**Kick-off: walking spider kit**

A brand that sells building kits online wants a brick-built walking spider robot with six legs, for children from six years. They build it by hand at home, without tools. Plan for 30,000 kits a year.

It travels as loose pieces in bags. Units that a child cannot build come closed and tested. Most returns in this trade come from jammed legs and cells put in backwards. Neither may do damage, and neither may a short circuit. After a fall of 0.75 m pieces may come off, but none may break.

**Needs**
- Walks forward and backward on a level hard floor at 20 mm/s or more, with a hand control for forward, stop and reverse. Switched off, it holds its pose.
- Runs at 9 V from cells sold in any supermarket, draws no more than 3 W when walking, and walks four hours on a set.
- Cells are changed by hand, without taking the robot apart.
- Built, it stays within 130 mm long, 100 mm wide and 160 mm high, leads included, and under 350 g with cells.
- Meets EN 71-1, EN IEC 62115 and ASTM F963.

**Fits our building system**
- Holes on an 8 mm pitch, 4.9 mm across, for 4.7 mm pins; cross holes 4.8 mm across with 1.8 mm arms; studs 4.8 mm across and 1.7 mm high.
- Motor and battery unit must serve in other models too. They join through the system's stackable plug, 16 mm square, with four poles 1.8 mm apart. The outer poles carry fixed 9 V, the inner pair the switched supply.

We are a mid-sized toy maker with a tool room, moulding, printing and packing halls. Regular suppliers do castings, turned and pressed metal, springs, rubber, textiles, motors and electronics.

## Design

### What walking and jamming ask of the drive

At 300 g the robot weighs 2.94 N. If a tripod lifts all of it at the full crank radius of 5.66 mm, the cranks need 2.94 × 0.00566 = 0.017 N m, plus friction. I rate them at 0.085 N m, because dry plastic bearings and a child's loose build take an unknown share.

The worst case is a held leg with the motor stalled. It sets the teeth, the thrust faces and the electrical protection.

### Choices that shape the spider

| Question | Chosen | Rejected, and why |
|---|---|---|
| Leg guide | Four-bar: crank, leg, rocker | A slot 40 mm above the crank gives 11.3 × 64/40 = 18 mm a step, so 20.7 mm/s at the same crank speed: almost no margin. It also needs a slotted leg |
| Motor position | Lengthwise | Across, its 47.8 mm does not fit the 40.2 mm between the rails. Rails one pitch further out make the robot 104 mm wide, over the limit |
| Last reduction | Worm, 8 : 1 | A third planetary stage and bevels waste less, but only the motor's drag would hold the pose |
| Linking the cranks of one side | Gears, 24-8-24-8-24 | A rod has dead centres. A second shaft to carry it over them would run through the motor |
| Cells | Six AA | Four hours at 0.3 A take 1.2 Ah. A 9 V block holds about 0.5 Ah and AAA cells about 1 Ah |

### A step from standard holes

The leg has nine holes. Its top pin sits in hole 1, its crank pin in hole 6, 40 mm lower, and the foot is 24 mm below that. The rocker is 32 mm between pins and pivots 16 mm behind and 16 mm above the crank axis. Legs, rockers and rails therefore need only standard holes.

A foot moves 20.4 mm along the frame while it stands and passes about 10 mm above the floor at mid-swing. Two steps a turn make 41 mm. The frame rises 5.6 mm in each step, which I accept as a spider's gait.

Front and rear legs of one side step with the middle leg of the other. The battery box sits centred over the middle cranks, so its weight falls inside either tripod. The smallest margin is about 2 mm lengthwise, at the moment when the other three feet touch down.

### From 5,570 to 34 turns a minute

A bought 130-size brushed motor drives two planetary stages of 1 + 42/12 = 4.5 each, 20.25 together. The worm and its 8-tooth wheel bring the cranks to 34 rpm.

| At the cranks | Needed | Given |
|---|---|---|
| Walking | 0.017 N m and friction | 0.035 × 8 × 0.3 = 0.084 N m: about the rating, with nothing over |
| Stalled | whatever holds the leg | 0.11 × 8 × 0.3 = 0.26 N m |

The 30 % is my estimate for a greased worm with its thrust faces, still to be tested.

At stall the wheel's teeth carry 0.264/0.004 = 66 N. With 4.4 mm of width, module 1 and a form factor near 0.38 that is about 40 MPa, under acetal's yield of about 65. The rotor's momentum in a sudden jam and fatigue are still to be added. The flanks are 25°, the roots are round, and the wheel's teeth are thickened at the expense of the worm's.

The same 66 N pushes the worm along its shaft. Forward it meets a cross block keyed to a fixed axle, 8 mm lower; the axle's strength against this twist of 0.53 N m is to be worked out. Rearward it goes through a bush to the motor's face, and a cross bar 0.2 mm behind the motor stops the casing. The gear stack has its own end float, so this thrust does not reach the rotor.

### A frame in layers of 8 mm

Two lower rails with 11 holes carry the cranks and idlers. Two upper rails with 13 holes carry the rockers. Corner beams tie them at both ends, and double-bent struts run beside the motor and rise ahead of it to the box. The motor is 23.9 mm across in a 24.2 mm gap.

Snap pins hold the frame. I estimate 20 N to push one in and 30 N to pull it out, so a fall should part joints before it breaks beams.

### Materials and moulds at 30,000 a year

Most sliding pairs are of unlike plastics. The worm's shaft in its cross block is an exception, acetal on acetal.

| Pieces | Material | Process and what it asks |
|---|---|---|
| Legs, rockers, rails, angled beams, struts, eyes | ABS | Two-plate moulds; draft, and pockets between holes for even walls |
| Pins, axles, bush, connector, cross bars, cross blocks | Acetal | Split moulds, most with core pins or slides |
| Small gears, ring gear, carriers | Acetal | Moulded |
| Crank gears, planets, worm | PA6 | Moulded; pin gates sunk in dimples on the gears |
| Pinion | Brass C360 | Turned, drilled, hobbed |
| Motor casing, box shell, tray, covers, slider, plug cap | ABS | Moulded, with slides for side openings except on the covers |
| Plug base, socket header | PA6 | Two-plate moulds |
| Cell contacts | Steel DC01, nickel plated | Progressive die |
| Cell springs | Spring steel, nickel plated | Coiled |
| Socket blades; plug contacts | Brass C260; phosphor bronze; both tinned | Stamped and bent |
| Switch board | FR4 | Two-layer board |

Bought: motor, thermal protector, slide switch, resettable fuse, wire, two 2.2 × 6.5 tapping screws and the cells.

### Cells that may go in backwards

Three cells lie on each side of one tray. Two ribs stand 0.6 mm ahead of each plus contact and keep a reversed cell's flat end off it. The tray's rims are heat-staked over the contacts, so the tray carries the springs' thrust and plates cannot touch each other.

A resettable 0.75 A fuse on the switch board, not modelled here, guards against short circuits beyond it. A protector on the motor holds 0.35 A and trips at 0.7 A. Walking takes at most 0.3 A and a stall 0.85 A. The margin between 0.30 and 0.35 A is thin, and a hot room makes it thinner. At 1.2 V a cell a stall draws only 0.8 × 0.85 = 0.68 A, which may never trip it. Before release we need a protector that holds the walking current in a hot room and trips below 0.68 A.

### One lead over the top

The plug's lead has four 1.4 mm cores side by side. It turns on edge beside the top of the box and drops to the rear of the motor. Plug and casing each squeeze it by 0.4 mm, to keep a pull off the solder; a pull test must show how much it holds. The outer cores end unused in the casing. The lead sets the robot's height, and a child can catch a finger behind it. The lead must be clipped flat along box and frame, clear of the covers and with no room for a finger; its reach in other models needs checking. The clips' places and shape are still to be worked out.

### Building and opening it

We close the motor, plug and box; the test of each before bagging is still to be laid down. The child joins motor, worm and nose beams first, then struts, box and rails, then gears, rockers and legs. Neighbouring and opposite cranks must stand half a turn apart; a wrong setting spoils the gait, so the instructions need a clear picture of it.

The covers slide down 2 mm and come off.

### Check against the brief

| Target | Verdict |
|---|---|
| 20 mm/s | Met on fresh cells, by calculation: 41 × 34.3/60 = 23 mm/s at the full rating. To be tested as they run down: at 1.2 V a cell, about what four hours leave, the unloaded cranks drop from 34.3/(1 − 0.035/0.11) = 50 to 0.8 × 50 = 40 rpm, and 20 mm/s takes 29 rpm. That holds up to (40 − 29)/(50 − 34) × 0.084 = 0.058 N m at the cranks; with more friction it is missed. At the full rating 40 − 16 = 24 rpm give 16 mm/s, so the worm's loss must come down; a winding fast enough would draw about 0.34 A, just over 3 W on fresh cells |
| Forward, stop, reverse | Met: three-position slider |
| Holds its pose when off | To be tested: the worm locks if friction exceeds about 0.11 |
| 9 V, 3 W walking | 9 V met; 9 × 0.3 = 2.7 W, to be tested |
| Four hours | To be tested; about 2 Ah/0.3 A = 6.7 h |
| 130 × 100 × 160 mm | Met with the lead as drawn: about 117 × 88 × 148, and 150 high at the top of a step. Looped over the box, 31 mm above its top, it would reach 138 + 31 = 169 mm; until it is clipped, only its stiffness on edge keeps it down |
| 350 g | Met by estimate: 300 g |
| Building without tools | Met: every joint left to the child snaps or presses together. Whether six-year-olds manage about 20 N a pin is to be tried |
| Cell change without taking apart | Met: no tools, and struts and tee beam hold the box so high that its lowest cells start at 84 mm and its covers, slid down, end at 80.3 mm, both over the rockers' 79.5 mm at their highest. With the box three holes, 24 mm, lower, the rockers would block the lowest cells, and one leg and its rocker on each side would have to be unsnapped. With the weight this high and 2 mm of margin lengthwise, the whole robot's centre of gravity is to be worked out and tipping is to be tested |
| Jam, reversed cell, short circuit | Provided for; to be tested. There is no slip clutch, so the gears bear the full stall until the protector trips, which on run-down cells it may not do yet |
| 0.75 m fall | To be tested |
| System holes, studs and plug | Met: studs are 4.84 mm for grip, the plug 15.8 mm square plus a nose for its lead; only the worm's cross hole is wider, so that it slides |
| Toy standards | Missed until fingers are protected, then to be tested; the open gears and legs need a finger-trap check. Each lower rail needs a guard over its gears; its fit is still to be shown, in the 1.9 mm between their teeth (34.2 mm from the robot's middle) and the legs (36.1 mm). The gears cover all the rail's holes, so how the guard is held is to be worked out too. A current cut-off on the switch board must limit the legs' pinch and let reverse free a finger that the locked worm holds; its value, between 0.3 A walking and 0.68 A stalled on run-down cells, is to be found by test |

The model that follows has no clips for the lead, no guards over the gears and no current cut-off yet. I hold back its release for all three, because they protect fingers, and for the motor's new protector.

design.py (build123d, millimetres) builds the pieces and their assembly, and ends with product, the parts list, where each made piece names the folder of its shop programs. Its other words: bodies: what moves as one, the first standing still; joins: how the copies of a body hold; joints: a tree, each at 0 in the pose drawn; stops: copies that meet at the end of a range; loops: pins that close a linkage; couples: gears, screws, belts and cables; cables: drawn only; order: each copy with the way it comes from, and how far; show: about six seconds of the product at work; yearly: how many are made in a year; spec: the ratings, loads, sizes and flows of such a product; drives: what moves each axis; balances: it walks, flies, swims or balances. Part 1 of 3:

FILE: design.py
"""Brick-built walking spider: six four-bar legs on a beam chassis, one geared motor, a box of six AA cells."""
from functools import cache
from math import acos, atan2, cos, degrees, hypot, pi, radians, sin, sqrt, tan

from build123d import *


# ---------------------------------------------------------------- building system
PITCH = 8
BEAM_W, BEAM_T, BEAM_EDGE = 7.4, 7.8, 0.3
HOLE = 4.9  # pin hole of the system
CBORE, CBORE_DEPTH = 6.2, 0.8
TUBE = 6.7  # outside of the sleeve round each hole
POCKET_W, POCKET_DEPTH = 5, 2.8
CROSS, CROSS_ARM = 4.8, 1.8  # cross hole of the system
AXLE, AXLE_ARM, CROSS_LAND = 4.7, 1.82, 3.6  # the arms grip over this length of a cross hole: about 25 N slide a gear along
LEAD_IN = 0.3
DRAFT, POCKET_DRAFT = 0.55, 2
PIN, PIN_BORE = 4.7, 3.1
COLLAR, COLLAR_T = 5.9, 1.4
LIP, LIP_RAMP = 5.6, 0.35  # ramped on both sides: about 20 N push a pin in, and 30 N pull it out again
PIN_SLOT, PIN_SLOT_DEPTH = 1.2, 6
LONG_SLOT = 2.2  # mouth of a long pin's slot: the tips stay apart while the middle lip passes a hole
RIB, RIB_TOP = 1.2, 4.98  # friction ribs stand over the hole
STUD, STUD_BORE, STUD_H = 4.8, 3, 1.7  # stud of the system
GRIP = 0.04  # interference of studs: 10 to 25 N each
GATE, GATE_DIMPLE = 0.7, (1.2, 0.2)  # a pin gate breaks off in its dimple
GAP = 0.1  # between moulded faces that lie together
HALF = BEAM_T / 2
SEAT = HALF - CBORE_DEPTH  # floor of a counterbore
SLOPE = tan(radians(DRAFT))
UP, DOWNWARD = (Align.CENTER, Align.CENTER, Align.MIN), (Align.CENTER, Align.CENTER, Align.MAX)
CUT, KEEP = Mode.SUBTRACT, Mode.INTERSECT
SIDES = (1, -1)

# ---------------------------------------------------------------- beams
LEG_HOLES, ROCKER_HOLES, UPPER_HOLES, LOWER_HOLES, TEE_HOLES, STEM_HOLES, BAR_HOLES = 9, 5, 13, 11, 3, 6, 3
CORNER_HOLES, NOSE_HOLES, STRUT_HOLES = (5, 3), (4, 2), (7, 6)  # long arm, short arm
STRUT_STEP = 2 * PITCH  # the slanted middle of a strut rises and runs this far
STRUT_SLOT = 8
SHORT_AXLE, CRANK_AXLE = 5 * PITCH, 9 * PITCH

# ---------------------------------------------------------------- gears
MODULE, PRESSURE, CRANK_TEETH, SMALL_TEETH = 1, 25, 24, 8
CRANK_TIP, CRANK_ROOT, CRANK_FACE = 25.6, 21.6, 3.8
SMALL_TIP, SMALL_ROOT, SMALL_HUB, SMALL_RIB = 9.6, 6, 6.2, (7, 1.2)
SMALL_FACE = 4.4  # the worm wheel's teeth pass between the cross block's flanges, whichever way both float
CRANK_THINNING, SMALL_THINNING = 0.3, -0.15  # the small gear is the worm wheel too, and has the thicker teeth
CRANK_RIM, CRANK_WEB = 19.4, 1.4
CRANK_DIMPLES = [(side * PITCH, 0, CRANK_WEB / 2) for side in SIDES]
CRANK_GATES, SMALL_GATE = [(side * 3.3, 0, HALF) for side in SIDES], (1.6, 1.6, HALF)  # on the hubs' ends
WORM_TIP, WORM_ROOT, WORM_LENGTH = 9.6, 6.2, 15.8
WORM_LEAD, WORM_LAND, WORM_CHAMFER = pi * MODULE, 0.4, 1.1
WORM_PLAY = 0.3  # it slides on its axle, between two thrust faces
WORM_COLLAR = 0.8  # a full thrust face at each end
WORM_GATE = (3.4, 0, WORM_LENGTH / 2)

# ---------------------------------------------------------------- small fittings
EYE, EYE_T, EYE_WALL, EYE_RECESS = 15.8, 3.2, 1.3, 1.9
EYE_NOTCH, EYE_NOTCH_DEPTH, EYE_FLANGE = 4.4, 1.6, 0.3
BUSH, BUSH_WAIST, FLANGE_T = 8, 6.8, 1.2  # the greased flange bears on the motor's face, round its socket
BLOCK_WAIST, BLOCK_WEB, BLOCK_SLIT = 6.2, 2.4, (4, 1)
BLOCK_FLATS = 5.7  # two flats on the waist clear the tips of a small gear one pitch away

# ---------------------------------------------------------------- motor: Z runs rearward from its face, the base plate lies on +Y
MOTOR_D, MOTOR_L, SHELL_BORE, SHELL_END = 23.9, 47.8, 22, 1.2
BASE_W, BASE_TOP, BASE_INSIDE, BASE_RECESS, BASE_WALL = 15.8, 13, 9.9, 1.8, 1.5
SHELL_MOUTH = 12  # the open side under the base plate
SHELL_FLOOR = MOTOR_L - SHELL_END
BASE_TUBES, TENON_X, TENON_W, TENON_TOP = 3, 5.3, 2.1, 11.4  # two tenons tie the base plate's end to the shell
OUTPUT_HUB, OUTPUT_BORE = 6.4, 6.6
CLAW_BORE, HOOK_D, BARB_D, BARB_LAND = 19.7, 21.7, 22.5, 0.4
EAR_FROM, HOOK_FROM, EAR_END, BARB_AT, HOOK_END = 4.2, 5.9, 15, 17.2, 19.1  # the hooks inside end ahead of the can
EAR_FLAT, EAR_FLAT_FROM = 11.3, 3
HOOK_ROOM, HOOK_SLACK = 0.3, 0.15  # the grooves of the ring gear deepen, so that the hooks can bend inward
FINE_MODULE, FINE_PRESSURE, SUN_TEETH, PLANET_TEETH, RING_TEETH = 0.4, 20, 12, 15, 42
SUN_TIP, SUN_ROOT, PLANET_TIP, PLANET_ROOT, RING_TIP, RING_ROOT = 5.6, 3.9, 6.7, 5, 16.2, 17.7
FINE_FACE, FINE_THINNING, PLANETS = 3, 0.05, 3
PLANET_GATE = (1.9, 0, FINE_FACE)
POST, POST_BORE, CARRIER_T, CARRIER_PLATE = 2, 2.2, 1.4, 14.6
BULKHEAD, RING_RIB = 1.7, (7, 1.2, 2.5)
ORBIT = FINE_MODULE * (SUN_TEETH + PLANET_TEETH) / 2
STAGE = 1 + RING_TEETH / SUN_TEETH
SLOW_STAGE = PITCH + CARRIER_T + GAP  # front faces of the two sets of planets
FAST_STAGE = SLOW_STAGE + FINE_FACE + CARRIER_T + 2 * GAP
END_FLOAT, SHAFT_RECESS = 0.3, (2.8, 0.4)  # the gear stack yields 0.5 before it meets the rotor; the bush meets the motor's face after 0.2
PINION_AT = FAST_STAGE + END_FLOAT
RING_END = PINION_AT + FINE_FACE + 2 * GAP
CAN_AT = RING_END + BULKHEAD
CAN_D, CAN_FLATS, CAN_L = 20, 15, 25  # 130-size motor
CAN_NOSE, CAN_TAIL, SHAFT, SHAFT_L = (6, 1.6), (10, 2), 2, 9.5
TAG_X, TAG_Z, TAG = 3.2, CAN_AT + 22, (1.6, 0.7, 2)
CRUSH_RIB = 0.3  # three ribs on the can's seat give way to a longer can
PROTECTOR, PROTECTOR_LEAD = (4, 0.9, 8), 3
PROTECTOR_Z = TAG_Z - TAG[2] / 2 - 1 - PROTECTOR[2] / 2
SHAFT_CHAMFER, PINION_BORE = 0.15, 1.95  # the sizing drill cuts about 0.02 over: 0.02 to 0.03 tight on the motor's plain shaft

# ---------------------------------------------------------------- battery box: origin under its middle
BOX_W, BOX_L, BOX_H, BOX_R, BOX_EDGE = 32, 64, 56, 7, 0.8
BOX_WALL, ROOM_W, ROOM_L = 1.2, 30.3, 60.3  # the room at its mouth
LUG_W, LUG_Z, LUG_Y = 7.9, 28, 5 * PITCH
LUG_TIP = LUG_Y + HALF
TRUSS_FROM, TRUSS_TO, TRUSS_H, TRUSS_RIB, TRUSS_DEPTH = 32.9, 36.1, 23, 0.9, 5.5  # the truss stands on a pad where two slides meet
LIP_ROOM, LUG_POCKET_H = 5.8, 24.4
OPENING_Y, OPENING_L, OPENING_TOP, OPENING_R, FOOT_H = 3, 48, 47.6, 3, 9
COVER_GAP, COVER_TAB, COVER_TRAVEL, TAB_CHAMFER = 0.15, (6, 1.1, 1.4), 2, 0.3
GROOVE_Y, GROOVE_TOP, GROOVE_PITCH, GROOVE_W, GROOVE_DEPTH = 14.3, 41.3, 3, 2, 0.3
GROOVES = (12, 12, 12, 12, 12, 9.4, 6.2)
PANEL, PANEL_Z, PANEL_DEPTH, PIP, PIP_Z = 12, 27, 0.2, 1.4, 23
CATCH_L, CATCH_BARB, CATCH_RAMP = 16, 0.35, 25  # under the foot, out of the thumb's way: about 7 N slide the cover off
FOOT_BEVEL = 2.2  # lets the cover slide down past a strut close under the box
SCREW_D, SCREW_L, SCREW_HEAD, SCREW_HEAD_H = 2.2, 6.5, 4.2, 1.8
SCREW_Z, SCREW_SEAT, SCREW_CLEAR, SCREW_SINK, SCREW_PILOT = 52, 30, 2.5, 4.8, 1.7
PAD_W, PAD_Y, BOSS, BOSS_END = 7.4, 28.7, 4.8, 23.2
CELL_D, CELL_L, CELL_NUB, CELL_NUB_H = 14.3, 50.3, 5.1, 1.2  # IEC LR6
CELL_X, CELL_PITCH, CELL_ROOM, ROWS = 7.3, 15.7, 14.5, 3
TRAY_W, TRAY_INSIDE, TRAY_FLOOR, FLOOR_W, DIVIDER_W = 26.8, 55, 1.2, 16, 29.4
CATCH_X, CATCH_Z = FLOOR_W / 2 - CATCH_BARB, BOX_WALL - CATCH_BARB
TONGUE_W, NOTCH_Y, NOTCH_H = 4, 31, 1.5  # a tongue at each end centres the tray's floor in the shell, so that both covers catch
WIRE_WAY, SCOOP_R, SCOOP_DEPTH = 12.5, 7, 4  # a finger gets between the cells at their plus ends
SPINE, MARK, MARK_Y = (1.2, 38, 4.2), (2.6, 0.7, 0.3), 16  # a plus and a minus stand in each bay
CELL_Z = [TRAY_FLOOR + CELL_ROOM / 2 + k * CELL_PITCH for k in range(ROWS)]
DECK = ROWS * CELL_PITCH + TRAY_FLOOR
CONTACT_T, CONTACT_W, CONTACT_Y = 0.38, 8.4, 28.6
BUMP, BUMP_H, TERMINAL_TAG, CONTACT_HOLE = 2.6, 1.3, (7.3, 3), 1.5
TAG_AT = TERMINAL_TAG[0] - TERMINAL_TAG[1] / 2
RIM_W, RIM_LAP, RIM_T = 0.9, 0.4, 0.6  # a rim is heat-staked over each contact's edge, so that the tray carries the springs' thrust
SPRING_WINDOW, PLUS_WINDOW = 8.1, 6.2
GUARD_W, GUARD_H = 1.2, 0.6  # two ribs stand ahead of each plus contact and keep a reversed cell off it
BRIDGE_SPAN, SLANTED_SPAN = 2 * CELL_X, hypot(2 * CELL_X, CELL_PITCH)  # between a contact's two bumps
PLUS_Y = CONTACT_Y - BUMP_H
SPRING_D, SPRING_WIRE, SPRING_COILS, SPRING_FREE = 6.6, 0.6, 3, 8.4  # bears within the 7 mm minus face of IEC LR6: 5.7 N, 3.5 N on the shortest cell
SPRING_L = CONTACT_Y + PLUS_Y - CELL_L
BOARD_W, BOARD_L, BOARD_T, BOARD_Z = 20, 43, 1, 49.1
PEG, PEG_GRIP, PEG_SEAT, PEG_SLEEVE, PEGS = 2, 0.1, 4, (4.8, 2.6), ((-6, -12), (-6, 16))
BOARD_RESTS = ((4, 8), (7, -13))  # under the switch and beside the socket
WIRE_D, WIRE_PADS = 1, ((7.5, -19), (-7.5, -19))  # minus, plus
SWITCH_X, SWITCH_Y, SWITCH, SWITCH_KNOB, THROW = 4, 8, (6, 16, 3.2), (1.6, 1.6, 1.5), 3
SWITCH_LEG, SWITCH_LEG_PITCH = (1.4, 0.8, 0.3), 3
SLIDER_L, SLIDER_FLANGE, SLIDER_T, SLIDER_PAD, LEVER_Z = 24, 1.2, 1.3, 11, 60  # the pad fills the slot's whole depth and stops on its ends
SLIDER_RECESS = (26, 0.3)
SLIDER_Z = BOARD_Z + BOARD_T + SWITCH[2] + GAP
PAD_H = BOX_H - GAP - SLIDER_Z
KNOB_PLAY = 0.3  # the shell stops the slider first; the switch's detent takes the knob home
LAMP_Y, LAMP_HOLE = -7.4, 1.2
ARROW_X, ARROW_Y, ARROW = -4, 8, (3, 4, 0.2)

# ---------------------------------------------------------------- socket and plug: origin on the box top, under the plug's middle
SOCKET_Y = -2 * PITCH
OVAL, WINDOW_L, WINDOW_X, FUNNEL = (12.8, 5), 7.2, (2.5, 5.5), 0.7
POLES, POLE_PITCH, POLE_W, POLE_GROOVE = 4, 1.8, 1.2, 1.12  # blades and plug contacts are pressed into slots of their holders
POLE_Y = [(k - (POLES - 1) / 2) * POLE_PITCH for k in range(POLES)]
CONTACT_FACE = 3.9  # where a plug's leaf bears, on the box and on another plug alike
BLADE_T, BLADE_R, BLADE_HOOK, BLADE_TAIL = 0.38, 0.35, 1.3, (0.6, 1.5)
BLADE_H = BOX_H + STUD_H - GAP - BOARD_Z - BOARD_T
HEADER_FOOT = (2.4, 8.6, 2.5)
BLADE_HOLE, WIRE_HOLE = 0.9, 0.8
BLADE_PADS = [(CONTACT_FACE + BLADE_T / 2, SOCKET_Y + y) for y in POLE_Y]
SWITCH_PADS = [(SWITCH_X + side * (SWITCH[0] + SWITCH_LEG[0]) / 2, SWITCH_Y + (k - 1.5) * SWITCH_LEG_PITCH) for side in (-1, 1) for k in range(4)]
PLUG_W, PLUG_H, PLUG_WALL, PLUG_BASE_H, PLUG_RECESS = 15.8, 6, 1.2, 3.6, 1.9
NOSE_W, NOSE_END, NOSE_BOTTOM, NOSE_WALL, STUD_NOTCH = 9.2, 11.6, 1.9, 1, 2.6
NOSE_DIMPLE, NOSE_LATCH_X, NOSE_LATCH_W = 3.2, 9, 1.6
LATCH_W, LATCH_Z, LATCH_H, LATCH_BARB = 3.3, 2.8, 1, 0.3
BARB_W, TAIL_RIB_W = 2, 5.2  # the cap's walls spring over the barbs: these keep off its corners, and the rib on the tails stands free
LEAF_T, LEAF_R, LEAF_FLAT, LEAF_TOP, LEAF_END = 0.3, 0.6, 0.35, 7.6, 9.7
LEAF_LEAN, LEAF_KNEE, LEAF_FLARE, LEAF_TIP = 3, 0.6, 55, 0.85  # the tip flares, to ride over its blade
LEAF_FREE = 7  # degrees further than it sits: 0.75 of travel, 1.1 N on tin
SADDLE_T, SADDLE_TOP = 0.9, 6.4  # saddle and cap hold the hairpin's short leg between them
CORE_D, PINCH = 1.4, 0.4  # plug and motor casing squeeze the lead's sheath, so that no pull reaches the solder
PLUG_INSIDE = PLUG_W - 2 * PLUG_WALL
CHANNEL_W = NOSE_W - 2 * NOSE_WALL
LEAF_TAIL = PLUG_BASE_H - LEAF_T
LEAF_OUT = CONTACT_FACE + 2 * (LEAF_T + LEAF_R) + LEAF_FLAT  # outer face of the hairpin
CORE_Z = PLUG_BASE_H + CORE_D / 2
LEAD_W, LEAD_ROOF = POLES * CORE_D + 2 * LEAD_IN, BASE_INSIDE + SLOPE * (SHELL_FLOOR - SHELL_END - BEAM_T)  # the notch where the lead leaves the motor
LEAD_Y = LEAD_ROOF - (CORE_D - PINCH) / 2

# ---------------------------------------------------------------- layout: x in layers of one pitch, y from the first rail hole
CRANK_Y = (PITCH, 5 * PITCH, 9 * PITCH)
IDLER_Y = (3 * PITCH, 7 * PITCH)
CRANK_R = PITCH / sqrt(2)
PIVOT = 2 * PITCH  # a rocker's pivot lies this far behind and above its crank
COUPLER, SHIN, ROCKER_L = 5 * PITCH, 3 * PITCH, (ROCKER_HOLES - 1) * PITCH
PHASE = 28  # front crank on the +x side, from +y toward +z
REAR_Y, MOUNT_Y, WORM_Y = 10 * PITCH, 3 * PITCH, 1.5 * PITCH


def linkage(angle):
    """Crank pin, top pin and foot centre of one leg as (y, z) from its crank's axis."""
    pin = Vector(CRANK_R, 0).rotate(Axis.Z, angle)
    span = Vector(PIVOT, PIVOT) - pin
    spread = degrees(acos((COUPLER**2 + span.length**2 - ROCKER_L**2) / (2 * COUPLER * span.length)))
    up = span.normalized().rotate(Axis.Z, spread)
    return pin, pin + up * COUPLER, pin - up * SHIN


LOWER_Z = BEAM_W / 2 - min(linkage(PHASE + turn)[2].Y for turn in (0, 180))  # one tripod stands on the floor
WORM_Z, UPPER_Z = LOWER_Z + PITCH, LOWER_Z + 2 * PITCH
BAR_Z = UPPER_Z + STRUT_STEP
TEE_Z = BAR_Z + 4 * PITCH  # the box's lowest holes: so high that its cells come out over the rockers
BOX_Z = TEE_Z + 2 * PITCH - LUG_Z


# ================================================================ shared features
def slab(x, y, z, mode=Mode.ADD):
    """A block between the given limits."""
    x, y, z = sorted(x), sorted(y), sorted(z)
    add(Solid.make_box(x[1] - x[0], y[1] - y[0], z[1] - z[0], Plane((x[0], y[0], z[0]))), mode=mode)


def cone(diameter, low, high, way):
    """A drafted round about Z, of that diameter at low; way 1 widens upward and -1 narrows."""
    return Solid.make_cone(diameter / 2, diameter / 2 + way * SLOPE * (high - low), high - low, Plane.XY.offset(low))


def tooth_outline(module, pressure, teeth, tip, root, thinning, round_root=False):
    """An involute wheel with one tooth on +X; below the base circle the flanks are radial, or one round joins them."""
    base = module * teeth / 2 * cos(radians(pressure))

    def half_angle(r):
        roll = acos(min(base / r, 1))
        return pi / 2 / teeth - thinning / module / teeth + tan(radians(pressure)) - radians(pressure) - tan(roll) + roll

    def polar(r, a):
        return (r * cos(a), r * sin(a))

    low, high = max(base, root / 2), tip / 2
    foot = low if round_root else root / 2
    radii, step = (low, (low + high) / 2, high), 2 * pi / teeth
    edges = []
    for k in range(teeth):
        a = k * step
        for side in SIDES:
            edges.append(Edge.make_three_point_arc(*[polar(r, a + side * half_angle(r)) for r in radii]))
            if foot < low:
                edges.append(Edge.make_line(polar(foot, a + side * half_angle(low)), polar(low, a + side * half_angle(low))))
        edges.append(Edge.make_three_point_arc(polar(high, a - half_angle(high)), polar(high, a), polar(high, a + half_angle(high))))
        edges.append(Edge.make_three_point_arc(polar(foot, a + half_angle(low)), polar(root / 2, a + step / 2), polar(foot, a + step - half_angle(low))))
    with BuildSketch() as wheel:
        make_face(edges)
    return wheel.sketch


@cache
def pin_hole():
    """A pin hole about Z with its two counterbores, drafted toward both mouths."""
    mouth, rim = HOLE / 2 + SEAT * SLOPE, CBORE / 2 - CBORE_DEPTH * tan(radians(POCKET_DRAFT))
    with BuildPart() as hole:
        with BuildSketch(Plane.XZ):
            Polygon((0, -HALF), (CBORE / 2, -HALF), (rim, -SEAT), (mouth, -SEAT), (HOLE / 2, 0), (mouth, SEAT), (rim, SEAT), (CBORE / 2, HALF), (0, HALF), align=None)
        revolve(axis=Axis.Z)
    return hole.part


@cache
def cross_socket(depth, land, play=0):
    """A cross hole from its floor at z = 0: parallel over the land that grips, then drafted up to a mouth with a lead-in."""
    half = (CROSS_ARM + play) / 2
    mouth = half + SLOPE * (depth - land)
    with BuildPart() as socket:
        with BuildSketch(Plane.XZ, Plane.YZ):
            Polygon((-half, 0), (half, 0), (half, land), (mouth, depth), (-mouth, depth), (-half, land), align=None)
        extrude(amount=CROSS, both=True)
        add(cone(CROSS, 0, depth, 1), mode=KEEP)
        with Locations((0, 0, depth - LEAD_IN)):
            Cone(CROSS_ARM / sqrt(2), CROSS_ARM / sqrt(2) + 2 * LEAD_IN, LEAD_IN, align=UP)
    return socket.part


@cache
def cross_hole(length=BEAM_T, play=0):
    with BuildPart() as hole:
        add(cross_socket(length / 2, CROSS_LAND / 2, play))
        mirror(about=Plane.XY)
    return hole.part


def dimples(*places):
    """Small round hollows in a face that looks toward +Z."""
    with Locations(*places):
        Cylinder(GATE_DIMPLE[0] / 2, 2 * GATE_DIMPLE[1], mode=CUT)


@cache
def ring():
    """The sleeve round a single pin hole, about Z, drafted from its middle."""
    with BuildPart() as sleeve:
        add(cone(BEAM_W, 0, HALF, -1))
        mirror(about=Plane.XY)
    return sleeve.part


# ================================================================ beams
def row(count, start=(0, 0), way=(1, 0)):
    return [(start[0] + way[0] * k * PITCH, start[1] + way[1] * k * PITCH) for k in range(count)]


def between(a, b):
    """The middle of two hole centres, turned along them."""
    return Location(((a[0] + b[0]) / 2, (a[1] + b[1]) / 2, 0), degrees(atan2(b[1] - a[1], b[0] - a[0])))


def beam_outline(corners, width=BEAM_W):
    with BuildSketch() as outline:
        for a, b in zip(corners, corners[1:]):
            with Locations(between(a, b)):
                SlotCenterToCenter(hypot(b[0] - a[0], b[1] - a[1]), width)
    return outline.sketch


@cache
def beam_pocket(beside_cross=False):
    """The coring between two holes on X, from both faces: a shallow recess and a deep pocket; a cross hole lies on +X."""
    with BuildPart() as pocket:
        with BuildSketch(Plane.XY.offset(HALF)):
            Rectangle(PITCH, POCKET_W)
        extrude(amount=-POCKET_DEPTH, taper=POCKET_DRAFT)
        for side in SIDES:
            top = HALF if beside_cross and side > 0 else SEAT
            with BuildSketch(Plane.XY.offset(HALF - POCKET_DEPTH)):
                with Locations((side * PITCH / 2, 0)):
                    Circle(TUBE / 2 + GAP / 2)
            extrude(amount=top - HALF + POCKET_DEPTH, taper=POCKET_DRAFT, mode=CUT)
        mirror(about=Plane.XY)
    return pocket.part


def beam(corners, holes, crosses=(), slots=(), split=False):
    """A beam through its corners, holes along Z, cored out between the holes from both faces; split: parted at its middle."""
    centres = [*holes, *crosses]
    pairs = [(a, b) for k, a in enumerate(centres) for b in centres[k + 1:] if abs(hypot(b[0] - a[0], b[1] - a[1]) - PITCH) < GAP]
    with BuildPart() as part:
        with BuildSketch(Plane.XY.offset(0 if split else -HALF)) as outline:
            add(beam_outline(corners))
            inside = [v for v in outline.vertices() if min(hypot(v.X - x, v.Y - y) for x, y in corners) > BEAM_W / 2 + GAP]
            if inside:
                fillet(inside, BEAM_EDGE)
        extrude(amount=HALF if split else BEAM_T, taper=DRAFT, both=split)
        fillet(part.faces().filter_by(Plane.XY).edges(), BEAM_EDGE)
        with Locations(*holes):
            add(pin_hole(), mode=CUT)
        for a, b in pairs:
            with Locations(between(a, b)):
                add(beam_pocket(b in crosses), mode=CUT)
        if crosses:
            with Locations(*crosses):
                add(cross_hole(), mode=CUT)
        for place in slots:
            for side in SIDES:
                with BuildSketch(Plane.XY.offset(side * HALF)):
                    with Locations(place):
                        SlotCenterToCenter(STRUT_SLOT, HOLE)
                extrude(amount=-side * HALF, taper=POCKET_DRAFT, mode=CUT)
    return part.part


def straight(count):
    return row(count)[:: count - 1]


def angled(long, short):
    return [((long - 1) * PITCH, 0), (0, 0), (0, (short - 1) * PITCH)]


STRUT = [row(STRUT_HOLES[0])[-1], (0, 0), (-STRUT_STEP, STRUT_STEP), row(STRUT_HOLES[1], (-STRUT_STEP, STRUT_STEP), (0, 1))[-1]]
TEE = [(-PITCH, 0), (PITCH, 0), (0, 0), row(STEM_HOLES, way=(0, -1))[-1]]


def make_leg():
    return beam(straight(LEG_HOLES), row(LEG_HOLES))


def make_rocker():
    return beam(straight(ROCKER_HOLES), row(ROCKER_HOLES))


def make_upper_rail():
    return beam(straight(UPPER_HOLES), row(UPPER_HOLES))


def make_lower_rail():
    return beam(straight(LOWER_HOLES), row(LOWER_HOLES))


def make_tee_beam():
    return beam(TEE, row(TEE_HOLES, TEE[0]) + row(STEM_HOLES, way=(0, -1))[1:])


def make_corner_beam():
    long, short = CORNER_HOLES
    return beam(angled(long, short), row(long) + row(short, way=(0, 1))[1:])


def make_nose_beam():
    long, short = NOSE_HOLES
    holes = row(long)[1:-1] + row(short, way=(0, 1))[1:]
    return beam(angled(long, short), holes, crosses=straight(long))  # the corner keys the worm's thrust block


def make_strut():
    long, short = STRUT_HOLES
    return beam(STRUT, row(long - 1) + row(short - 1, STRUT[2], (0, 1)), crosses=[STRUT[0], STRUT[-1]], slots=[between(STRUT[1], STRUT[2])])


# ================================================================ pins, axles and fittings
def pin_end(layers=1, ribs=False, hollow_from=0):
    """A hollow, slotted snap end along +Z, from the middle of its collar; the slot runs through along Y."""
    tip, mouth = layers * PITCH - GAP, LONG_SLOT if layers > 1 else PIN_SLOT
    reach = PIN_SLOT_DEPTH + (layers - 1) * PITCH - PIN_SLOT / 2
    with BuildPart() as end:
        with BuildSketch(Plane.XZ):
            Rectangle(PIN / 2, tip, align=(Align.MIN, Align.MIN))
            with Locations(*[(0, (layer + 1) * PITCH - GAP - CBORE_DEPTH) for layer in range(layers)]):  # a lip in each beam's far counterbore
                Polygon((0, 0), (PIN / 2, 0), ((LIP + GAP) / 2, LIP_RAMP), (PIN / 2, CBORE_DEPTH), (0, CBORE_DEPTH), align=None)
        revolve(axis=Axis.Z)
        with BuildSketch():  # squeezed together, the lips are as round as the hole
            SlotOverall(LIP, PIN + GAP)
        extrude(amount=tip, mode=KEEP)
        Cylinder(COLLAR / 2, COLLAR_T / 2, align=UP)
        if ribs:
            with PolarLocations((RIB_TOP - RIB) / 2, 4, 45):
                Cylinder(RIB / 2, tip - CBORE_DEPTH - 1, align=UP)
        add(cone(PIN_BORE - 2 * SLOPE * (tip - hollow_from), hollow_from, tip, 1), mode=CUT)
        with BuildSketch(Plane.XZ):
            with Locations((0, tip - reach)):
                Circle(PIN_SLOT / 2)
                Polygon((-PIN_SLOT / 2, 0), (PIN_SLOT / 2, 0), (mouth / 2, reach), (-mouth / 2, reach), align=None)
        extrude(amount=LIP, both=True, mode=CUT)
    return end.part


def double_pin(layers, ribs):
    with BuildPart() as pin:
        add(pin_end(layers, ribs))
        add(pin_end(1, ribs), rotation=(180, 0, 0))
    return pin.part


def make_smooth_pin():
    return double_pin(1, False)


def make_friction_pin():
    return double_pin(1, True)


def make_long_pin():
    return double_pin(2, True)


def make_half_pin():
    """Snap end toward -Z, stud toward +Z."""
    with BuildPart() as pin:
        Cylinder(COLLAR / 2, EYE_FLANGE, align=UP)
        Cylinder((STUD + GRIP) / 2, EYE_FLANGE + STUD_H, align=UP)
        chamfer(pin.edges().sort_by(Axis.Z)[-1], LEAD_IN / 2)
        add(cone(PIN_BORE - 2 * SLOPE * (PITCH - GAP), 0, PITCH, 1), mode=CUT)
        add(pin_end(1, True), rotation=(180, 0, 0))
    return pin.part


def axle(start, end):
    """A length of cross axle along Z with chamfered ends."""
    with BuildPart() as bar:
        with BuildSketch(Plane.XY.offset(start)):
            Circle(AXLE / 2)
        extrude(amount=end - start)
        chamfer(bar.edges().filter_by(GeomType.CIRCLE), 1.5 * LEAD_IN)
        with BuildSketch(Plane.XY.offset(start)):
            Rectangle(PITCH, AXLE_ARM)
            Rectangle(AXLE_ARM, PITCH)
        extrude(amount=end - start, mode=KEEP)
    return bar.part


def make_short_axle():
    return axle(GAP - SHORT_AXLE / 2, SHORT_AXLE / 2 - GAP)


def make_crank_axle():
    return axle(GAP - CRANK_AXLE / 2, CRANK_AXLE / 2 - GAP)


def pin_with_axle(ribs):
    """Snap end toward -Z, cross axle toward +Z; the collar lies in the beam's counterbore."""
    with BuildPart() as pin:
        add(pin_end(1, ribs, COLLAR_T), rotation=(180, 0, 0))
        add(axle(-COLLAR_T / 2, PITCH - GAP))
    return pin.part


def make_axle_pin():
    return pin_with_axle(False)


def make_friction_axle_pin():
    return pin_with_axle(True)


def side_pin(x):
    """The place of a snap end that points away from the origin along X, its slot along Z."""
    return Location(Plane((x, 0, 0), x_dir=(0, 1, 0), z_dir=(x, 0, 0)))


def make_motor_connector():
    with BuildPart() as connector:
        add(ring())
        with BuildSketch(Plane.YZ):
            Circle(COLLAR / 2)
        extrude(amount=PITCH / 2)
        add(pin_hole(), mode=CUT)
        with Locations(side_pin(PITCH / 2)):
            add(pin_end(1, True, COLLAR_T / 2))
    return connector.part


def make_cross_bar():
    """Three holes along Z and a snap end at each end."""
    holes = row(BAR_HOLES, (-PITCH, 0))
    reach = BAR_HOLES * PITCH / 2
    with BuildPart() as bar:
        add(beam(holes[:: BAR_HOLES - 1], holes, split=True))
        for side in SIDES:
            with BuildSketch(Plane.YZ.offset(side * reach)):
                Circle(COLLAR / 2)
            extrude(amount=-side * PITCH / 4)
            with Locations((side * PITCH, 0)):
                add(pin_hole(), mode=CUT)
            with Locations(side_pin(side * reach)):
                add(pin_end(1, True, COLLAR_T / 2))
    return bar.part


def make_cross_block():
    """Cross hole along Z; one pitch up, a pin hole along X."""
    upper = Location(Plane.YZ.shift_origin((0, PITCH, 0)))
    with BuildPart() as block:
        with BuildSketch(Plane.XY.offset(-HALF), Plane.XY.offset(HALF - FLANGE_T)):
            Circle(BEAM_W / 2)
            Rectangle(BLOCK_WAIST, PITCH - HOLE / 4, align=(Align.CENTER, Align.MIN))
        extrude(amount=FLANGE_T)
        with BuildSketch():
            Circle(BLOCK_WAIST / 2)
            Rectangle(BLOCK_FLATS, BLOCK_WAIST + GAP, mode=KEEP)
        extrude(amount=HALF, both=True)
        Box(BLOCK_WEB, PITCH, BEAM_T, align=(Align.CENTER, Align.MIN, Align.CENTER))
        with Locations(upper):
            add(ring())
            add(pin_hole(), mode=CUT)
        add(cross_hole(), mode=CUT)
        Box(PITCH, BLOCK_SLIT[1], BLOCK_SLIT[0], mode=CUT)
    return block.part


def make_bush():
    with BuildPart() as bush:
        Cylinder(BUSH / 2, BEAM_T)
        Cylinder(BUSH / 2, BEAM_T - 2 * FLANGE_T, mode=CUT)
        Cylinder(BUSH_WAIST / 2, BEAM_T)
        add(cross_hole(), mode=CUT)
    return bush.part


def make_eye():
    """A round tile, face toward +Z, with a stud holder and four notches behind."""
    with BuildPart() as eye:
        add(cone(EYE, 0, EYE_T, -1))
        fillet(eye.edges().filter_by(GeomType.CIRCLE).sort_by(Axis.Z)[-1], LEAD_IN)
        with BuildSketch():
            Circle(EYE / 2 - EYE_WALL)
            Circle(TUBE / 2, mode=CUT)
            Circle(STUD / 2)
        extrude(amount=EYE_RECESS, mode=CUT)
        with PolarLocations(EYE / 2, 4, 45):
            Box(3 * EYE_WALL, EYE_NOTCH, EYE_NOTCH_DEPTH, align=UP, mode=CUT)
    return eye.part


# ================================================================ gears
def make_crank_gear():
    with BuildSketch() as hub:
        Circle(BEAM_W / 2)
        with GridLocations(PITCH, PITCH, 2, 2):
            Circle(CBORE / 2, mode=CUT)
    with BuildPart() as gear:
        extrude(tooth_outline(MODULE, PRESSURE, CRANK_TEETH, CRANK_TIP, CRANK_ROOT, CRANK_THINNING, round_root=True), CRANK_FACE / 2, both=True)
        Cylinder(CRANK_RIM / 2, CRANK_FACE, mode=CUT)
        Cylinder(CRANK_RIM / 2, CRANK_WEB)
        with GridLocations(PITCH, PITCH, 2, 2):
            Cylinder(TUBE / 2, 2 * SEAT)
        extrude(hub.sketch, HALF, both=True)
        with GridLocations(PITCH, PITCH, 2, 2):
            add(pin_hole(), mode=CUT)
        add(cross_hole(), mode=CUT)
        dimples(*CRANK_DIMPLES, *CRANK_GATES)
    return gear.part


def make_small_gear():
    with BuildPart() as gear:
        extrude(tooth_outline(MODULE, PRESSURE, SMALL_TEETH, SMALL_TIP, SMALL_ROOT, SMALL_THINNING, round_root=True), SMALL_FACE / 2, both=True)
        with BuildSketch(Plane.XY.offset(SMALL_FACE / 2)):
            Circle(SMALL_HUB / 2)
            SlotOverall(*SMALL_RIB)
        extrude(amount=HALF - SMALL_FACE / 2)
        mirror(about=Plane.XY)
        add(cross_hole(), mode=CUT)
        dimples(SMALL_GATE)
    return gear.part


def make_worm():
    """Single start, right-handed; the groove crosses +X at z = 0."""
    flank = tan(radians(PRESSURE))
    inner, outer = WORM_ROOT / 2, WORM_TIP / 2 + LEAD_IN
    mouth = (WORM_LEAD - WORM_LAND) / 2 + LEAD_IN * flank
    floor = mouth - (outer - inner) * flank
    turns = int(WORM_LENGTH / WORM_LEAD / 2) + 1
    with BuildPart() as groove:
        with BuildLine() as path:
            Helix(WORM_LEAD, WORM_LEAD, inner)
        with BuildSketch(Plane.XZ):
            Polygon((inner, -floor), (outer, -mouth), (outer, mouth), (inner, floor), align=None)
        sweep(path=path.line, is_frenet=True)
    with BuildPart() as worm:
        Cylinder(WORM_TIP / 2, WORM_LENGTH, rotation=(0, 0, 45))
        chamfer(worm.edges().filter_by(GeomType.CIRCLE), WORM_CHAMFER)
        for turn in range(-turns, turns):
            with Locations((0, 0, turn * WORM_LEAD)):
                add(groove.part, mode=CUT)
        with Locations(*[(0, 0, side * (WORM_LENGTH - WORM_COLLAR) / 2) for side in SIDES]):
            Cylinder(WORM_TIP / 2 - WORM_CHAMFER - GAP / 2, WORM_COLLAR)
        add(cross_hole(WORM_LENGTH, WORM_PLAY), mode=CUT)
        with Locations(WORM_GATE):  # a step in the collar sinks the gate
            Box(GATE_DIMPLE[0], WORM_TIP, 2 * GATE_DIMPLE[1], mode=CUT)
    return worm.part


# ================================================================ motor
def claws(profile, stations):
    """A turned profile, kept on the two diagonals away from the base plate; stations: (distance from the middle planes, z)."""
    plan = [*stations, (MOTOR_D, stations[-1][1]), (MOTOR_D, stations[0][1])]
    with BuildPart() as pair:
        with BuildSketch(Plane.XZ):
            Polygon(*profile, align=None)
        revolve(axis=Axis.Z)
        with BuildSketch(Plane.XZ):
            Polygon(*plan, align=None)
        extrude(amount=MOTOR_D, both=True, mode=KEEP)
        with BuildSketch(Plane.ZY):
            Polygon(*[(z, -u) for u, z in plan], align=None)
        extrude(amount=MOTOR_D, both=True, mode=KEEP)
        mirror(about=Plane.YZ)
    return pair.part


def over_base(gap=0):
    """All that lies beyond the drafted inner face of the base plate, up to the shell's end wall."""
    with BuildPart() as room:
        with BuildSketch(Plane.YZ):
            Polygon((BASE_INSIDE - gap, BEAM_T), (MOTOR_D, BEAM_T), (MOTOR_D, SHELL_FLOOR), (LEAD_ROOF - gap, SHELL_FLOOR), (LEAD_ROOF - gap, SHELL_FLOOR - SHELL_END), align=None)
        extrude(amount=MOTOR_D, both=True)
    return room.part


def make_motor_nose():
    inner, lean, end = CLAW_BORE / 2, SLOPE * (HOOK_END - BEAM_T), SHELL_FLOOR - GAP
    profile = [(inner, BEAM_T), (MOTOR_D / 2, BEAM_T), (MOTOR_D / 2 - GAP, EAR_END), (HOOK_D / 2, EAR_END), (HOOK_D / 2, BARB_AT),
               (BARB_D / 2, BARB_AT), (BARB_D / 2, BARB_AT + BARB_LAND), (HOOK_D / 2, HOOK_END), (inner + lean + GAP, HOOK_END), (inner + lean, BARB_AT)]
    with BuildPart() as plate:
        with BuildSketch():
            with Locations((0, BASE_TOP)):
                Trapezoid(BASE_W + 2 * SLOPE * BASE_TOP, BASE_TOP, 90 - DRAFT, align=(Align.CENTER, Align.MAX))
        extrude(amount=MOTOR_L)
        with Locations((0, 0, BEAM_T)):
            Box(MOTOR_D, 2 * BASE_TOP, MOTOR_L, align=UP, mode=CUT)
        add(over_base() & Solid.make_box(BASE_W, BASE_TOP, end, Plane((-BASE_W / 2, 0, 0))))
        with BuildSketch(Plane.YZ):  # a tongue wedges the lead into the shell's notch
            Polygon((LEAD_ROOF, end), (BASE_TOP, end), (BASE_TOP, MOTOR_L), (LEAD_ROOF + PINCH, MOTOR_L), (LEAD_ROOF, MOTOR_L - PINCH), align=None)
        extrude(amount=LEAD_W / 2 - GAP, both=True)
        with BuildSketch(*[Plane.YZ.offset(side * TENON_X) for side in SIDES]):
            Polygon((LEAD_ROOF, end), (TENON_TOP, end), (TENON_TOP, MOTOR_L - LEAD_IN), (TENON_TOP - LEAD_IN, MOTOR_L), (LEAD_ROOF, MOTOR_L), align=None)
        extrude(amount=TENON_W / 2, both=True)
    with BuildPart() as nose:
        Cylinder(MOTOR_D / 2, BEAM_T, align=UP)
        add(plate.part)
        add(claws(profile, [(EAR_FROM, BEAM_T), (HOOK_FROM, EAR_END), (HOOK_FROM + lean, HOOK_END)]))
        with BuildSketch(*[Plane((0, 0, 0), x_dir=(side, -1, 0), z_dir=(-1, -side, 0)) for side in SIDES]):  # a flat on each ear
            Polygon((MOTOR_D / 2, EAR_FLAT_FROM), (MOTOR_D / 2, EAR_END), (EAR_FLAT, EAR_END), (EAR_FLAT, EAR_FLAT_FROM + MOTOR_D / 2 - EAR_FLAT), align=None)
        extrude(amount=PITCH, both=True, mode=CUT)
        with Locations((PITCH, 0, HALF), (0, -PITCH, HALF), (-PITCH, 0, HALF)):
            add(pin_hole(), mode=CUT)
        with Locations((0, PITCH)):  # the base plate lies behind this hole: no inner counterbore
            add(cone(HOLE + 2 * SLOPE * BEAM_T, 0, BEAM_T, -1), mode=CUT)
            Cylinder(CBORE / 2, CBORE_DEPTH, align=UP, mode=CUT)
        add(cone(OUTPUT_BORE, 0, BEAM_T, 1), mode=CUT)
        with BuildSketch(Plane.XY, Plane.XY.offset(BEAM_T - POCKET_DEPTH)):  # pockets between the pin holes
            Circle(CLAW_BORE / 2 - GAP)
            Circle(OUTPUT_BORE / 2 + FLANGE_T, mode=CUT)
            with PolarLocations(PITCH, 4):
                Circle(CBORE / 2 + TRUSS_RIB, mode=CUT)
        extrude(amount=POCKET_DEPTH, mode=CUT)
        with BuildSketch(Plane.XZ.offset(-BASE_TOP)):  # underside of a two-stud plate
            with Locations((0, PITCH + BASE_WALL)):
                Rectangle(BASE_W - 2 * BASE_WALL, (BASE_TUBES + 1) * PITCH - 2 * BASE_WALL, align=(Align.CENTER, Align.MIN))
            with Locations(*row(BASE_TUBES, (0, 2 * PITCH), (0, 1))):
                Circle(TUBE / 2, mode=CUT)
                Circle(STUD / 2)
        extrude(amount=BASE_RECESS, mode=CUT)
        with BuildSketch(Plane.XZ.offset(-BASE_TOP)):  # cores out the two solid corners
            with Locations(*[(side * (BASE_W / 2 - 2 * FLANGE_T), HALF) for side in SIDES]):
                Rectangle(2 * FLANGE_T, BEAM_T - 2 * FLANGE_T)
        extrude(amount=POCKET_DEPTH, taper=POCKET_DRAFT, mode=CUT)
    return nose.part


def shell_room():
    """The inside of the motor shell with its open side, up to the end wall."""
    with BuildPart() as room:
        add(cone(SHELL_BORE, BEAM_T, SHELL_FLOOR, -1))
        with BuildSketch(Plane.XY.offset(BEAM_T)):
            Rectangle(SHELL_MOUTH, MOTOR_D, align=(Align.CENTER, Align.MIN))
        extrude(amount=SHELL_FLOOR - BEAM_T, taper=DRAFT)
    return room.part


def shell_cuts(low, high, stations):
    return claws([(PITCH, low), (MOTOR_D, low), (MOTOR_D, high), (PITCH, high)], stations)


def ear_notches():
    return shell_cuts(BEAM_T, EAR_END + GAP, [(EAR_FROM - 2 * GAP, BEAM_T), (HOOK_FROM - GAP, EAR_END + GAP)])


def barb_windows():
    low, high = BARB_AT - HOOK_SLACK, HOOK_END + GAP
    return shell_cuts(low, high, [(HOOK_FROM - GAP, low), (HOOK_FROM - GAP, high)])


def make_motor_shell():
    seat, tail = CAN_AT + CAN_L + CRUSH_RIB, (CAN_TAIL[0] + GAP) / 2
    with BuildPart() as shell:
        add(cone(MOTOR_D, BEAM_T, MOTOR_L, -1))
        with BuildSketch(Plane.XY.offset(BEAM_T)):
            Rectangle(BASE_W, BASE_TOP, align=(Align.CENTER, Align.MIN))
        extrude(amount=MOTOR_L - BEAM_T, taper=DRAFT)
        add(over_base(GAP / 2), mode=CUT)
        add(shell_room(), mode=CUT)
        with BuildSketch(Plane.XY.offset(SHELL_FLOOR)):  # seat for the motor's tail
            Circle(tail + SHELL_END)
            Circle(tail, mode=CUT)
        extrude(amount=seat - SHELL_FLOOR)
        with Locations((0, 0, seat)):
            with PolarLocations(tail + SHELL_END / 2, 3):
                Cone(CRUSH_RIB / 2, 1.5 * CRUSH_RIB, CRUSH_RIB, align=DOWNWARD)
        add(ear_notches(), mode=CUT)
        add(barb_windows(), mode=CUT)
        with BuildSketch(Plane.XY.offset(SHELL_FLOOR)):  # the lead's notch, between the eyes for the base plate's tenons
            with Locations((0, LEAD_ROOF - CORE_D + PINCH)):
                Rectangle(LEAD_W, BASE_TOP, align=(Align.CENTER, Align.MIN))
            with Locations(*[(side * TENON_X, TENON_TOP) for side in SIDES]):
                Rectangle(TENON_W + 2 * GAP, TENON_TOP - LEAD_ROOF + GAP / 2, align=(Align.CENTER, Align.MAX))
        extrude(amount=SHELL_END, mode=CUT)
    return shell.part


def make_ring_gear():
    teeth_from = SLOW_STAGE - GAP
    with BuildPart() as gear:
        add(cone(SHELL_BORE - 1.5 * GAP, BEAM_T, CAN_AT, -1))
        with BuildSketch(Plane.YZ):  # flat under the base plate
            Polygon((BASE_INSIDE - GAP / 2, BEAM_T), (MOTOR_D, BEAM_T), (MOTOR_D, CAN_AT), (BASE_INSIDE - GAP / 2 - SLOPE * (CAN_AT - BEAM_T), CAN_AT), align=None)
        extrude(amount=MOTOR_D, both=True, mode=CUT)
        floor, lean = (CLAW_BORE - GAP) / 2, SLOPE * (CAN_AT - BEAM_T)
        add(claws([(floor, BEAM_T), (MOTOR_D, BEAM_T), (MOTOR_D, CAN_AT), (floor - HOOK_ROOM, CAN_AT)], [(EAR_FROM - GAP, BEAM_T), (EAR_FROM - GAP - lean, CAN_AT)]), mode=CUT)
        with Locations((0, 0, BEAM_T)):
            Cone((RING_ROOT + LEAD_IN) / 2, (RING_ROOT + GAP) / 2, teeth_from - BEAM_T, align=UP, mode=CUT)
        with BuildSketch(Plane.XY.offset(teeth_from)):
            add(tooth_outline(FINE_MODULE, FINE_PRESSURE, RING_TEETH, RING_ROOT, RING_TIP, -FINE_THINNING))
        extrude(amount=RING_END - teeth_from, mode=CUT)
        Cylinder((CAN_NOSE[0] + GAP) / 2, CAN_AT, align=UP, mode=CUT)
        with Locations((0, 0, CAN_AT)):  # two ribs take the motor's torque at its flats
            with GridLocations(0, CAN_FLATS + GAP + RING_RIB[1], 1, 2):
                Box(*RING_RIB, align=UP)
    return gear.part


def sun_outline():
    return tooth_outline(FINE_MODULE, FINE_PRESSURE, SUN_TEETH, SUN_TIP, SUN_ROOT, FINE_THINNING)


def planet_posts(stage):
    with BuildPart() as posts:
        with Locations((0, 0, stage - GAP)):
            with PolarLocations(ORBIT, PLANETS):
                Cylinder(POST / 2, FINE_FACE + GAP, align=UP)
        chamfer(posts.edges().filter_by(GeomType.CIRCLE).group_by(Axis.Z)[-1], LEAD_IN)
    return posts.part

def make_output_carrier():
    with BuildPart() as carrier:
        add(cone(OUTPUT_HUB, 0, PITCH, 1))
        with Locations((0, 0, PITCH)):
            Cylinder(CARRIER_PLATE / 2, CARRIER_T, align=UP)
        add(planet_posts(SLOW_STAGE))
        with Locations((0, 0, PITCH + CARRIER_T)):  # clears the tip of the motor's shaft
            Cylinder(SHAFT_RECESS[0] / 2, 2 * SHAFT_RECESS[1], mode=CUT)
        with Locations(Location((0, 0, PITCH), (180, 0, 0))):
            add(cross_socket(PITCH, CROSS_LAND), mode=CUT)
    return carrier.part


def make_sun_carrier():
    plate = FAST_STAGE - GAP - CARRIER_T
    with BuildPart() as carrier:
        with BuildSketch(Plane.XY.offset(SLOW_STAGE)):
            add(sun_outline())
        extrude(amount=plate - SLOW_STAGE)
        with Locations((0, 0, plate)):
            Cylinder(CARRIER_PLATE / 2, CARRIER_T, align=UP)
        add(planet_posts(FAST_STAGE))
        Cylinder(POST_BORE / 2, CAN_AT, align=UP, mode=CUT)
    return carrier.part


def make_planet():
    with BuildPart() as planet:
        extrude(tooth_outline(FINE_MODULE, FINE_PRESSURE, PLANET_TEETH, PLANET_TIP, PLANET_ROOT, FINE_THINNING), FINE_FACE)
        Cylinder(POST_BORE / 2, FINE_FACE, align=UP, mode=CUT)
        dimples(PLANET_GATE)
    return planet.part


def make_pinion():
    with BuildPart() as pinion:
        extrude(sun_outline(), FINE_FACE)
        Cylinder(PINION_BORE / 2, FINE_FACE, align=UP, mode=CUT)
    return pinion.part


def make_motor_can():
    with BuildPart() as can:
        with BuildSketch(Plane.XY.offset(CAN_AT)):
            Circle(CAN_D / 2)
            Rectangle(CAN_D, CAN_FLATS, mode=KEEP)
        extrude(amount=CAN_L)
        with Locations((0, 0, CAN_AT - CAN_NOSE[1])):
            Cylinder(CAN_NOSE[0] / 2, CAN_NOSE[1], align=UP)
        with Locations((0, 0, CAN_AT + CAN_L)):
            Cylinder(CAN_TAIL[0] / 2, CAN_TAIL[1], align=UP)
        with Locations(*[(side * TAG_X, (CAN_FLATS + TAG[1]) / 2, TAG_Z) for side in SIDES]):
            Box(*TAG)
        Cylinder((SHAFT + GAP / 2) / 2, CAN_AT + CAN_L, align=UP, mode=CUT)
    return can.part


def make_motor_rotor():
    with BuildPart() as rotor:
        with Locations((0, 0, CAN_AT - SHAFT_L)):
            Cylinder(SHAFT / 2, SHAFT_L + CAN_L - GAP, align=UP)
        chamfer(rotor.edges().sort_by(Axis.Z)[0], SHAFT_CHAMFER)
    return rotor.part


def make_protector():
    with BuildPart() as protector:
        with Locations((TAG_X, (CAN_FLATS + PROTECTOR[1]) / 2, PROTECTOR_Z)):
            Box(*PROTECTOR)
        with Locations((TAG_X, CAN_FLATS / 2 + TAG[1] + GAP, PROTECTOR_Z)):
            Box(TAG[0], 2 * GAP, PROTECTOR[2] + 2 * PROTECTOR_LEAD)
    return protector.part


# ================================================================ battery box
def box_profile(inset=0):
    """The box seen from its end, on Plane.XZ."""
    with BuildSketch() as profile:
        with Locations((0, BOX_H / 2)):
            RectangleRounded(BOX_W - 2 * inset, BOX_H - 2 * inset, BOX_R - inset)
    return profile.sketch


@cache
def box_room():
    """The inside of the box shell, open below and drafted all round."""
    top = BOX_H - BOX_WALL
    with BuildPart() as room:
        with BuildSketch():
            Rectangle(ROOM_W, ROOM_L)
        extrude(amount=top, taper=DRAFT)
        fillet(room.edges().filter_by(Axis.Y).group_by(Axis.Z)[-1], BOX_R - BOX_WALL)
    return room.part


@cache
def lug_pockets():
    """What a side core takes out of the lug at +X, +Y: cross holes, pockets, truss and room for pin lips."""
    face = Plane.YZ.offset(PITCH + LUG_W / 2)
    holes = row(3, (LUG_Y, LUG_Z - PITCH), (0, 1))
    top, waist = LUG_Z + TRUSS_H / 2, TRUSS_H / 4
    zigzag = [((TRUSS_FROM - TRUSS_RIB / 2, TRUSS_TO + TRUSS_RIB / 2)[k % 2], top - k * waist) for k in range(5)]
    with BuildPart() as pockets:
        with BuildSketch(face):
            with Locations((LUG_Y, LUG_Z)):
                Rectangle(POCKET_W + TRUSS_RIB, LUG_POCKET_H)
            with Locations(*holes):
                Circle(TUBE / 2, mode=CUT)
        extrude(amount=-POCKET_DEPTH, taper=POCKET_DRAFT)
        with BuildSketch(face):
            with Locations(((TRUSS_FROM + TRUSS_TO) / 2, LUG_Z)):
                Rectangle(TRUSS_TO - TRUSS_FROM, TRUSS_H)
            add(beam_outline(zigzag, TRUSS_RIB), mode=CUT)
        extrude(amount=-TRUSS_DEPTH, taper=POCKET_DRAFT)
        with BuildSketch(face):
            with Locations(*holes):
                Circle(TUBE / 2 + GAP)
        extrude(amount=-CBORE_DEPTH - GAP / 2, taper=POCKET_DRAFT)
        for y, z in holes:
            add(cone(HOLE, -LEAD_IN, BEAM_T, 1).moved(Location(Plane.YZ.shift_origin((0, y, z)).offset(PITCH - SEAT))))
    with BuildPart() as head:  # round the upper lengthwise hole: a relief on its boss, and room behind it for a pin's lips
        with BuildSketch(face):
            with Locations((LUG_Y + TRUSS_RIB / 2, 2 * PITCH)):
                Rectangle(POCKET_W, PITCH / 2, align=(Align.CENTER, Align.MAX))
        extrude(amount=-POCKET_DEPTH, taper=POCKET_DRAFT)
        with Locations(Location((PITCH, LUG_Y, 2 * PITCH), (90, 0, 0))):
            Cylinder(TUBE / 2 + GAP, PITCH, mode=CUT)
        with BuildSketch(Plane.XZ.offset(-TRUSS_FROM)):
            with Locations((PITCH, 2 * PITCH)):
                Circle(LIP_ROOM / 2)
            with Locations((PITCH, TRUSS_H / 2 + TRUSS_RIB)):
                Rectangle(LUG_W / 2, PITCH, align=(Align.MIN, Align.MIN))
        extrude(amount=TRUSS_FROM - LUG_Y + SEAT)
        mirror(about=Plane.XY)
    with BuildPart() as cut:
        add(pockets.part)
        with Locations((0, 0, LUG_Z)):
            add(head.part)
    return cut.part


@cache
def lug():
    """The holed lug at +X, +Y."""
    tip = Plane.XZ.offset(-LUG_TIP)
    with BuildPart() as counterbores:  # on the inner face, open toward the tip
        with BuildSketch(tip):
            with Locations(*row(3, (PITCH - SEAT, LUG_Z - PITCH), (0, 1))):
                Rectangle(2 * CBORE_DEPTH, CBORE, align=(Align.MAX, Align.CENTER))
        extrude(amount=HALF + CBORE / 2, taper=DRAFT)
        fillet(counterbores.edges().filter_by(Axis.X).group_by(Axis.Y)[0], CBORE / 2 - 2 * GAP)
    with BuildPart() as part:
        with BuildSketch(Plane.XZ.offset(-BOX_L / 2)):
            with Locations((PITCH, LUG_Z)):
                SlotCenterToCenter(4 * PITCH, LUG_W, rotation=90)
        extrude(amount=BOX_L / 2 - LUG_TIP, taper=DRAFT)
        add(lug_pockets(), mode=CUT)
        add(counterbores.part, mode=CUT)
        for z in (LUG_Z - 2 * PITCH, LUG_Z + 2 * PITCH):  # lengthwise pin holes
            add(cone(HOLE, 0, BEAM_T, 1).moved(Location(Plane((PITCH, LUG_Y - SEAT - GAP, z), z_dir=(0, 1, 0)))), mode=CUT)
            with BuildSketch(tip):
                with Locations((PITCH, z)):
                    Circle(CBORE / 2)
            extrude(amount=CBORE_DEPTH, mode=CUT)
    return part.part


def cover_outline(gap=0):
    """The opening on the +X side, on Plane.YZ: a tall window over a foot of the room's whole length."""
    with BuildSketch() as outline:
        with Locations((OPENING_Y, -1)):
            Rectangle(OPENING_L - 2 * gap, OPENING_TOP + 1 - gap, align=(Align.CENTER, Align.MIN))
        fillet(outline.vertices().group_by(Axis.Y)[-1], OPENING_R - gap)
        with Locations((0, -1)):
            Rectangle(ROOM_L - 2 * gap, FOOT_H + 1 - gap, align=(Align.CENTER, Align.MIN))
        inside = [v for v in outline.vertices() if abs(v.Y - FOOT_H + gap) < GAP and abs(v.X) < ROOM_L / 2 - 1]
        fillet(inside, OPENING_R / 2 + gap)
    return outline.sketch


def socket_top():
    """Two hollow studs and the oval contact block, standing on z = 0."""
    with BuildPart() as top:
        with BuildSketch():
            with Locations((-PITCH / 2, -PITCH / 2), (-PITCH / 2, PITCH / 2)):
                Circle((STUD + GRIP) / 2)
                Circle(STUD_BORE / 2, mode=CUT)
            with Locations((PITCH / 2, 0)):
                SlotOverall(*OVAL, rotation=90)
        extrude(amount=STUD_H)
    return top.part


def contact_window(low, high, back=WINDOW_X[1]):
    """The drafted window in the oval block."""
    with BuildPart() as window:
        with BuildSketch(Plane.XY.offset(high)):
            with Locations((WINDOW_X[0], 0)):
                Rectangle(back - WINDOW_X[0], WINDOW_L, align=(Align.MIN, Align.CENTER))
        extrude(amount=low - high, taper=DRAFT)
    return window.part


def funnels():
    """Lead-ins under the box top, for the socket's header and for the slider's pad."""
    ceiling = Plane.XY.offset(BOX_H - BOX_WALL)
    with BuildPart() as mouths:
        with BuildSketch(ceiling):
            with Locations((sum(WINDOW_X) / 2, SOCKET_Y)):
                Rectangle(WINDOW_X[1] - WINDOW_X[0] + 2 * FUNNEL, WINDOW_L + 2 * FUNNEL)
        extrude(amount=FUNNEL + GAP, taper=45)
        with BuildSketch(Plane.XZ.offset(-SWITCH_Y)):
            with Locations((SWITCH_X, BOX_H - BOX_WALL)):
                Trapezoid(PITCH + 2 * LEAD_IN, LEAD_IN, 45, align=(Align.CENTER, Align.MIN))
        extrude(amount=SLIDER_PAD / 2 + THROW, both=True)
    return mouths.part
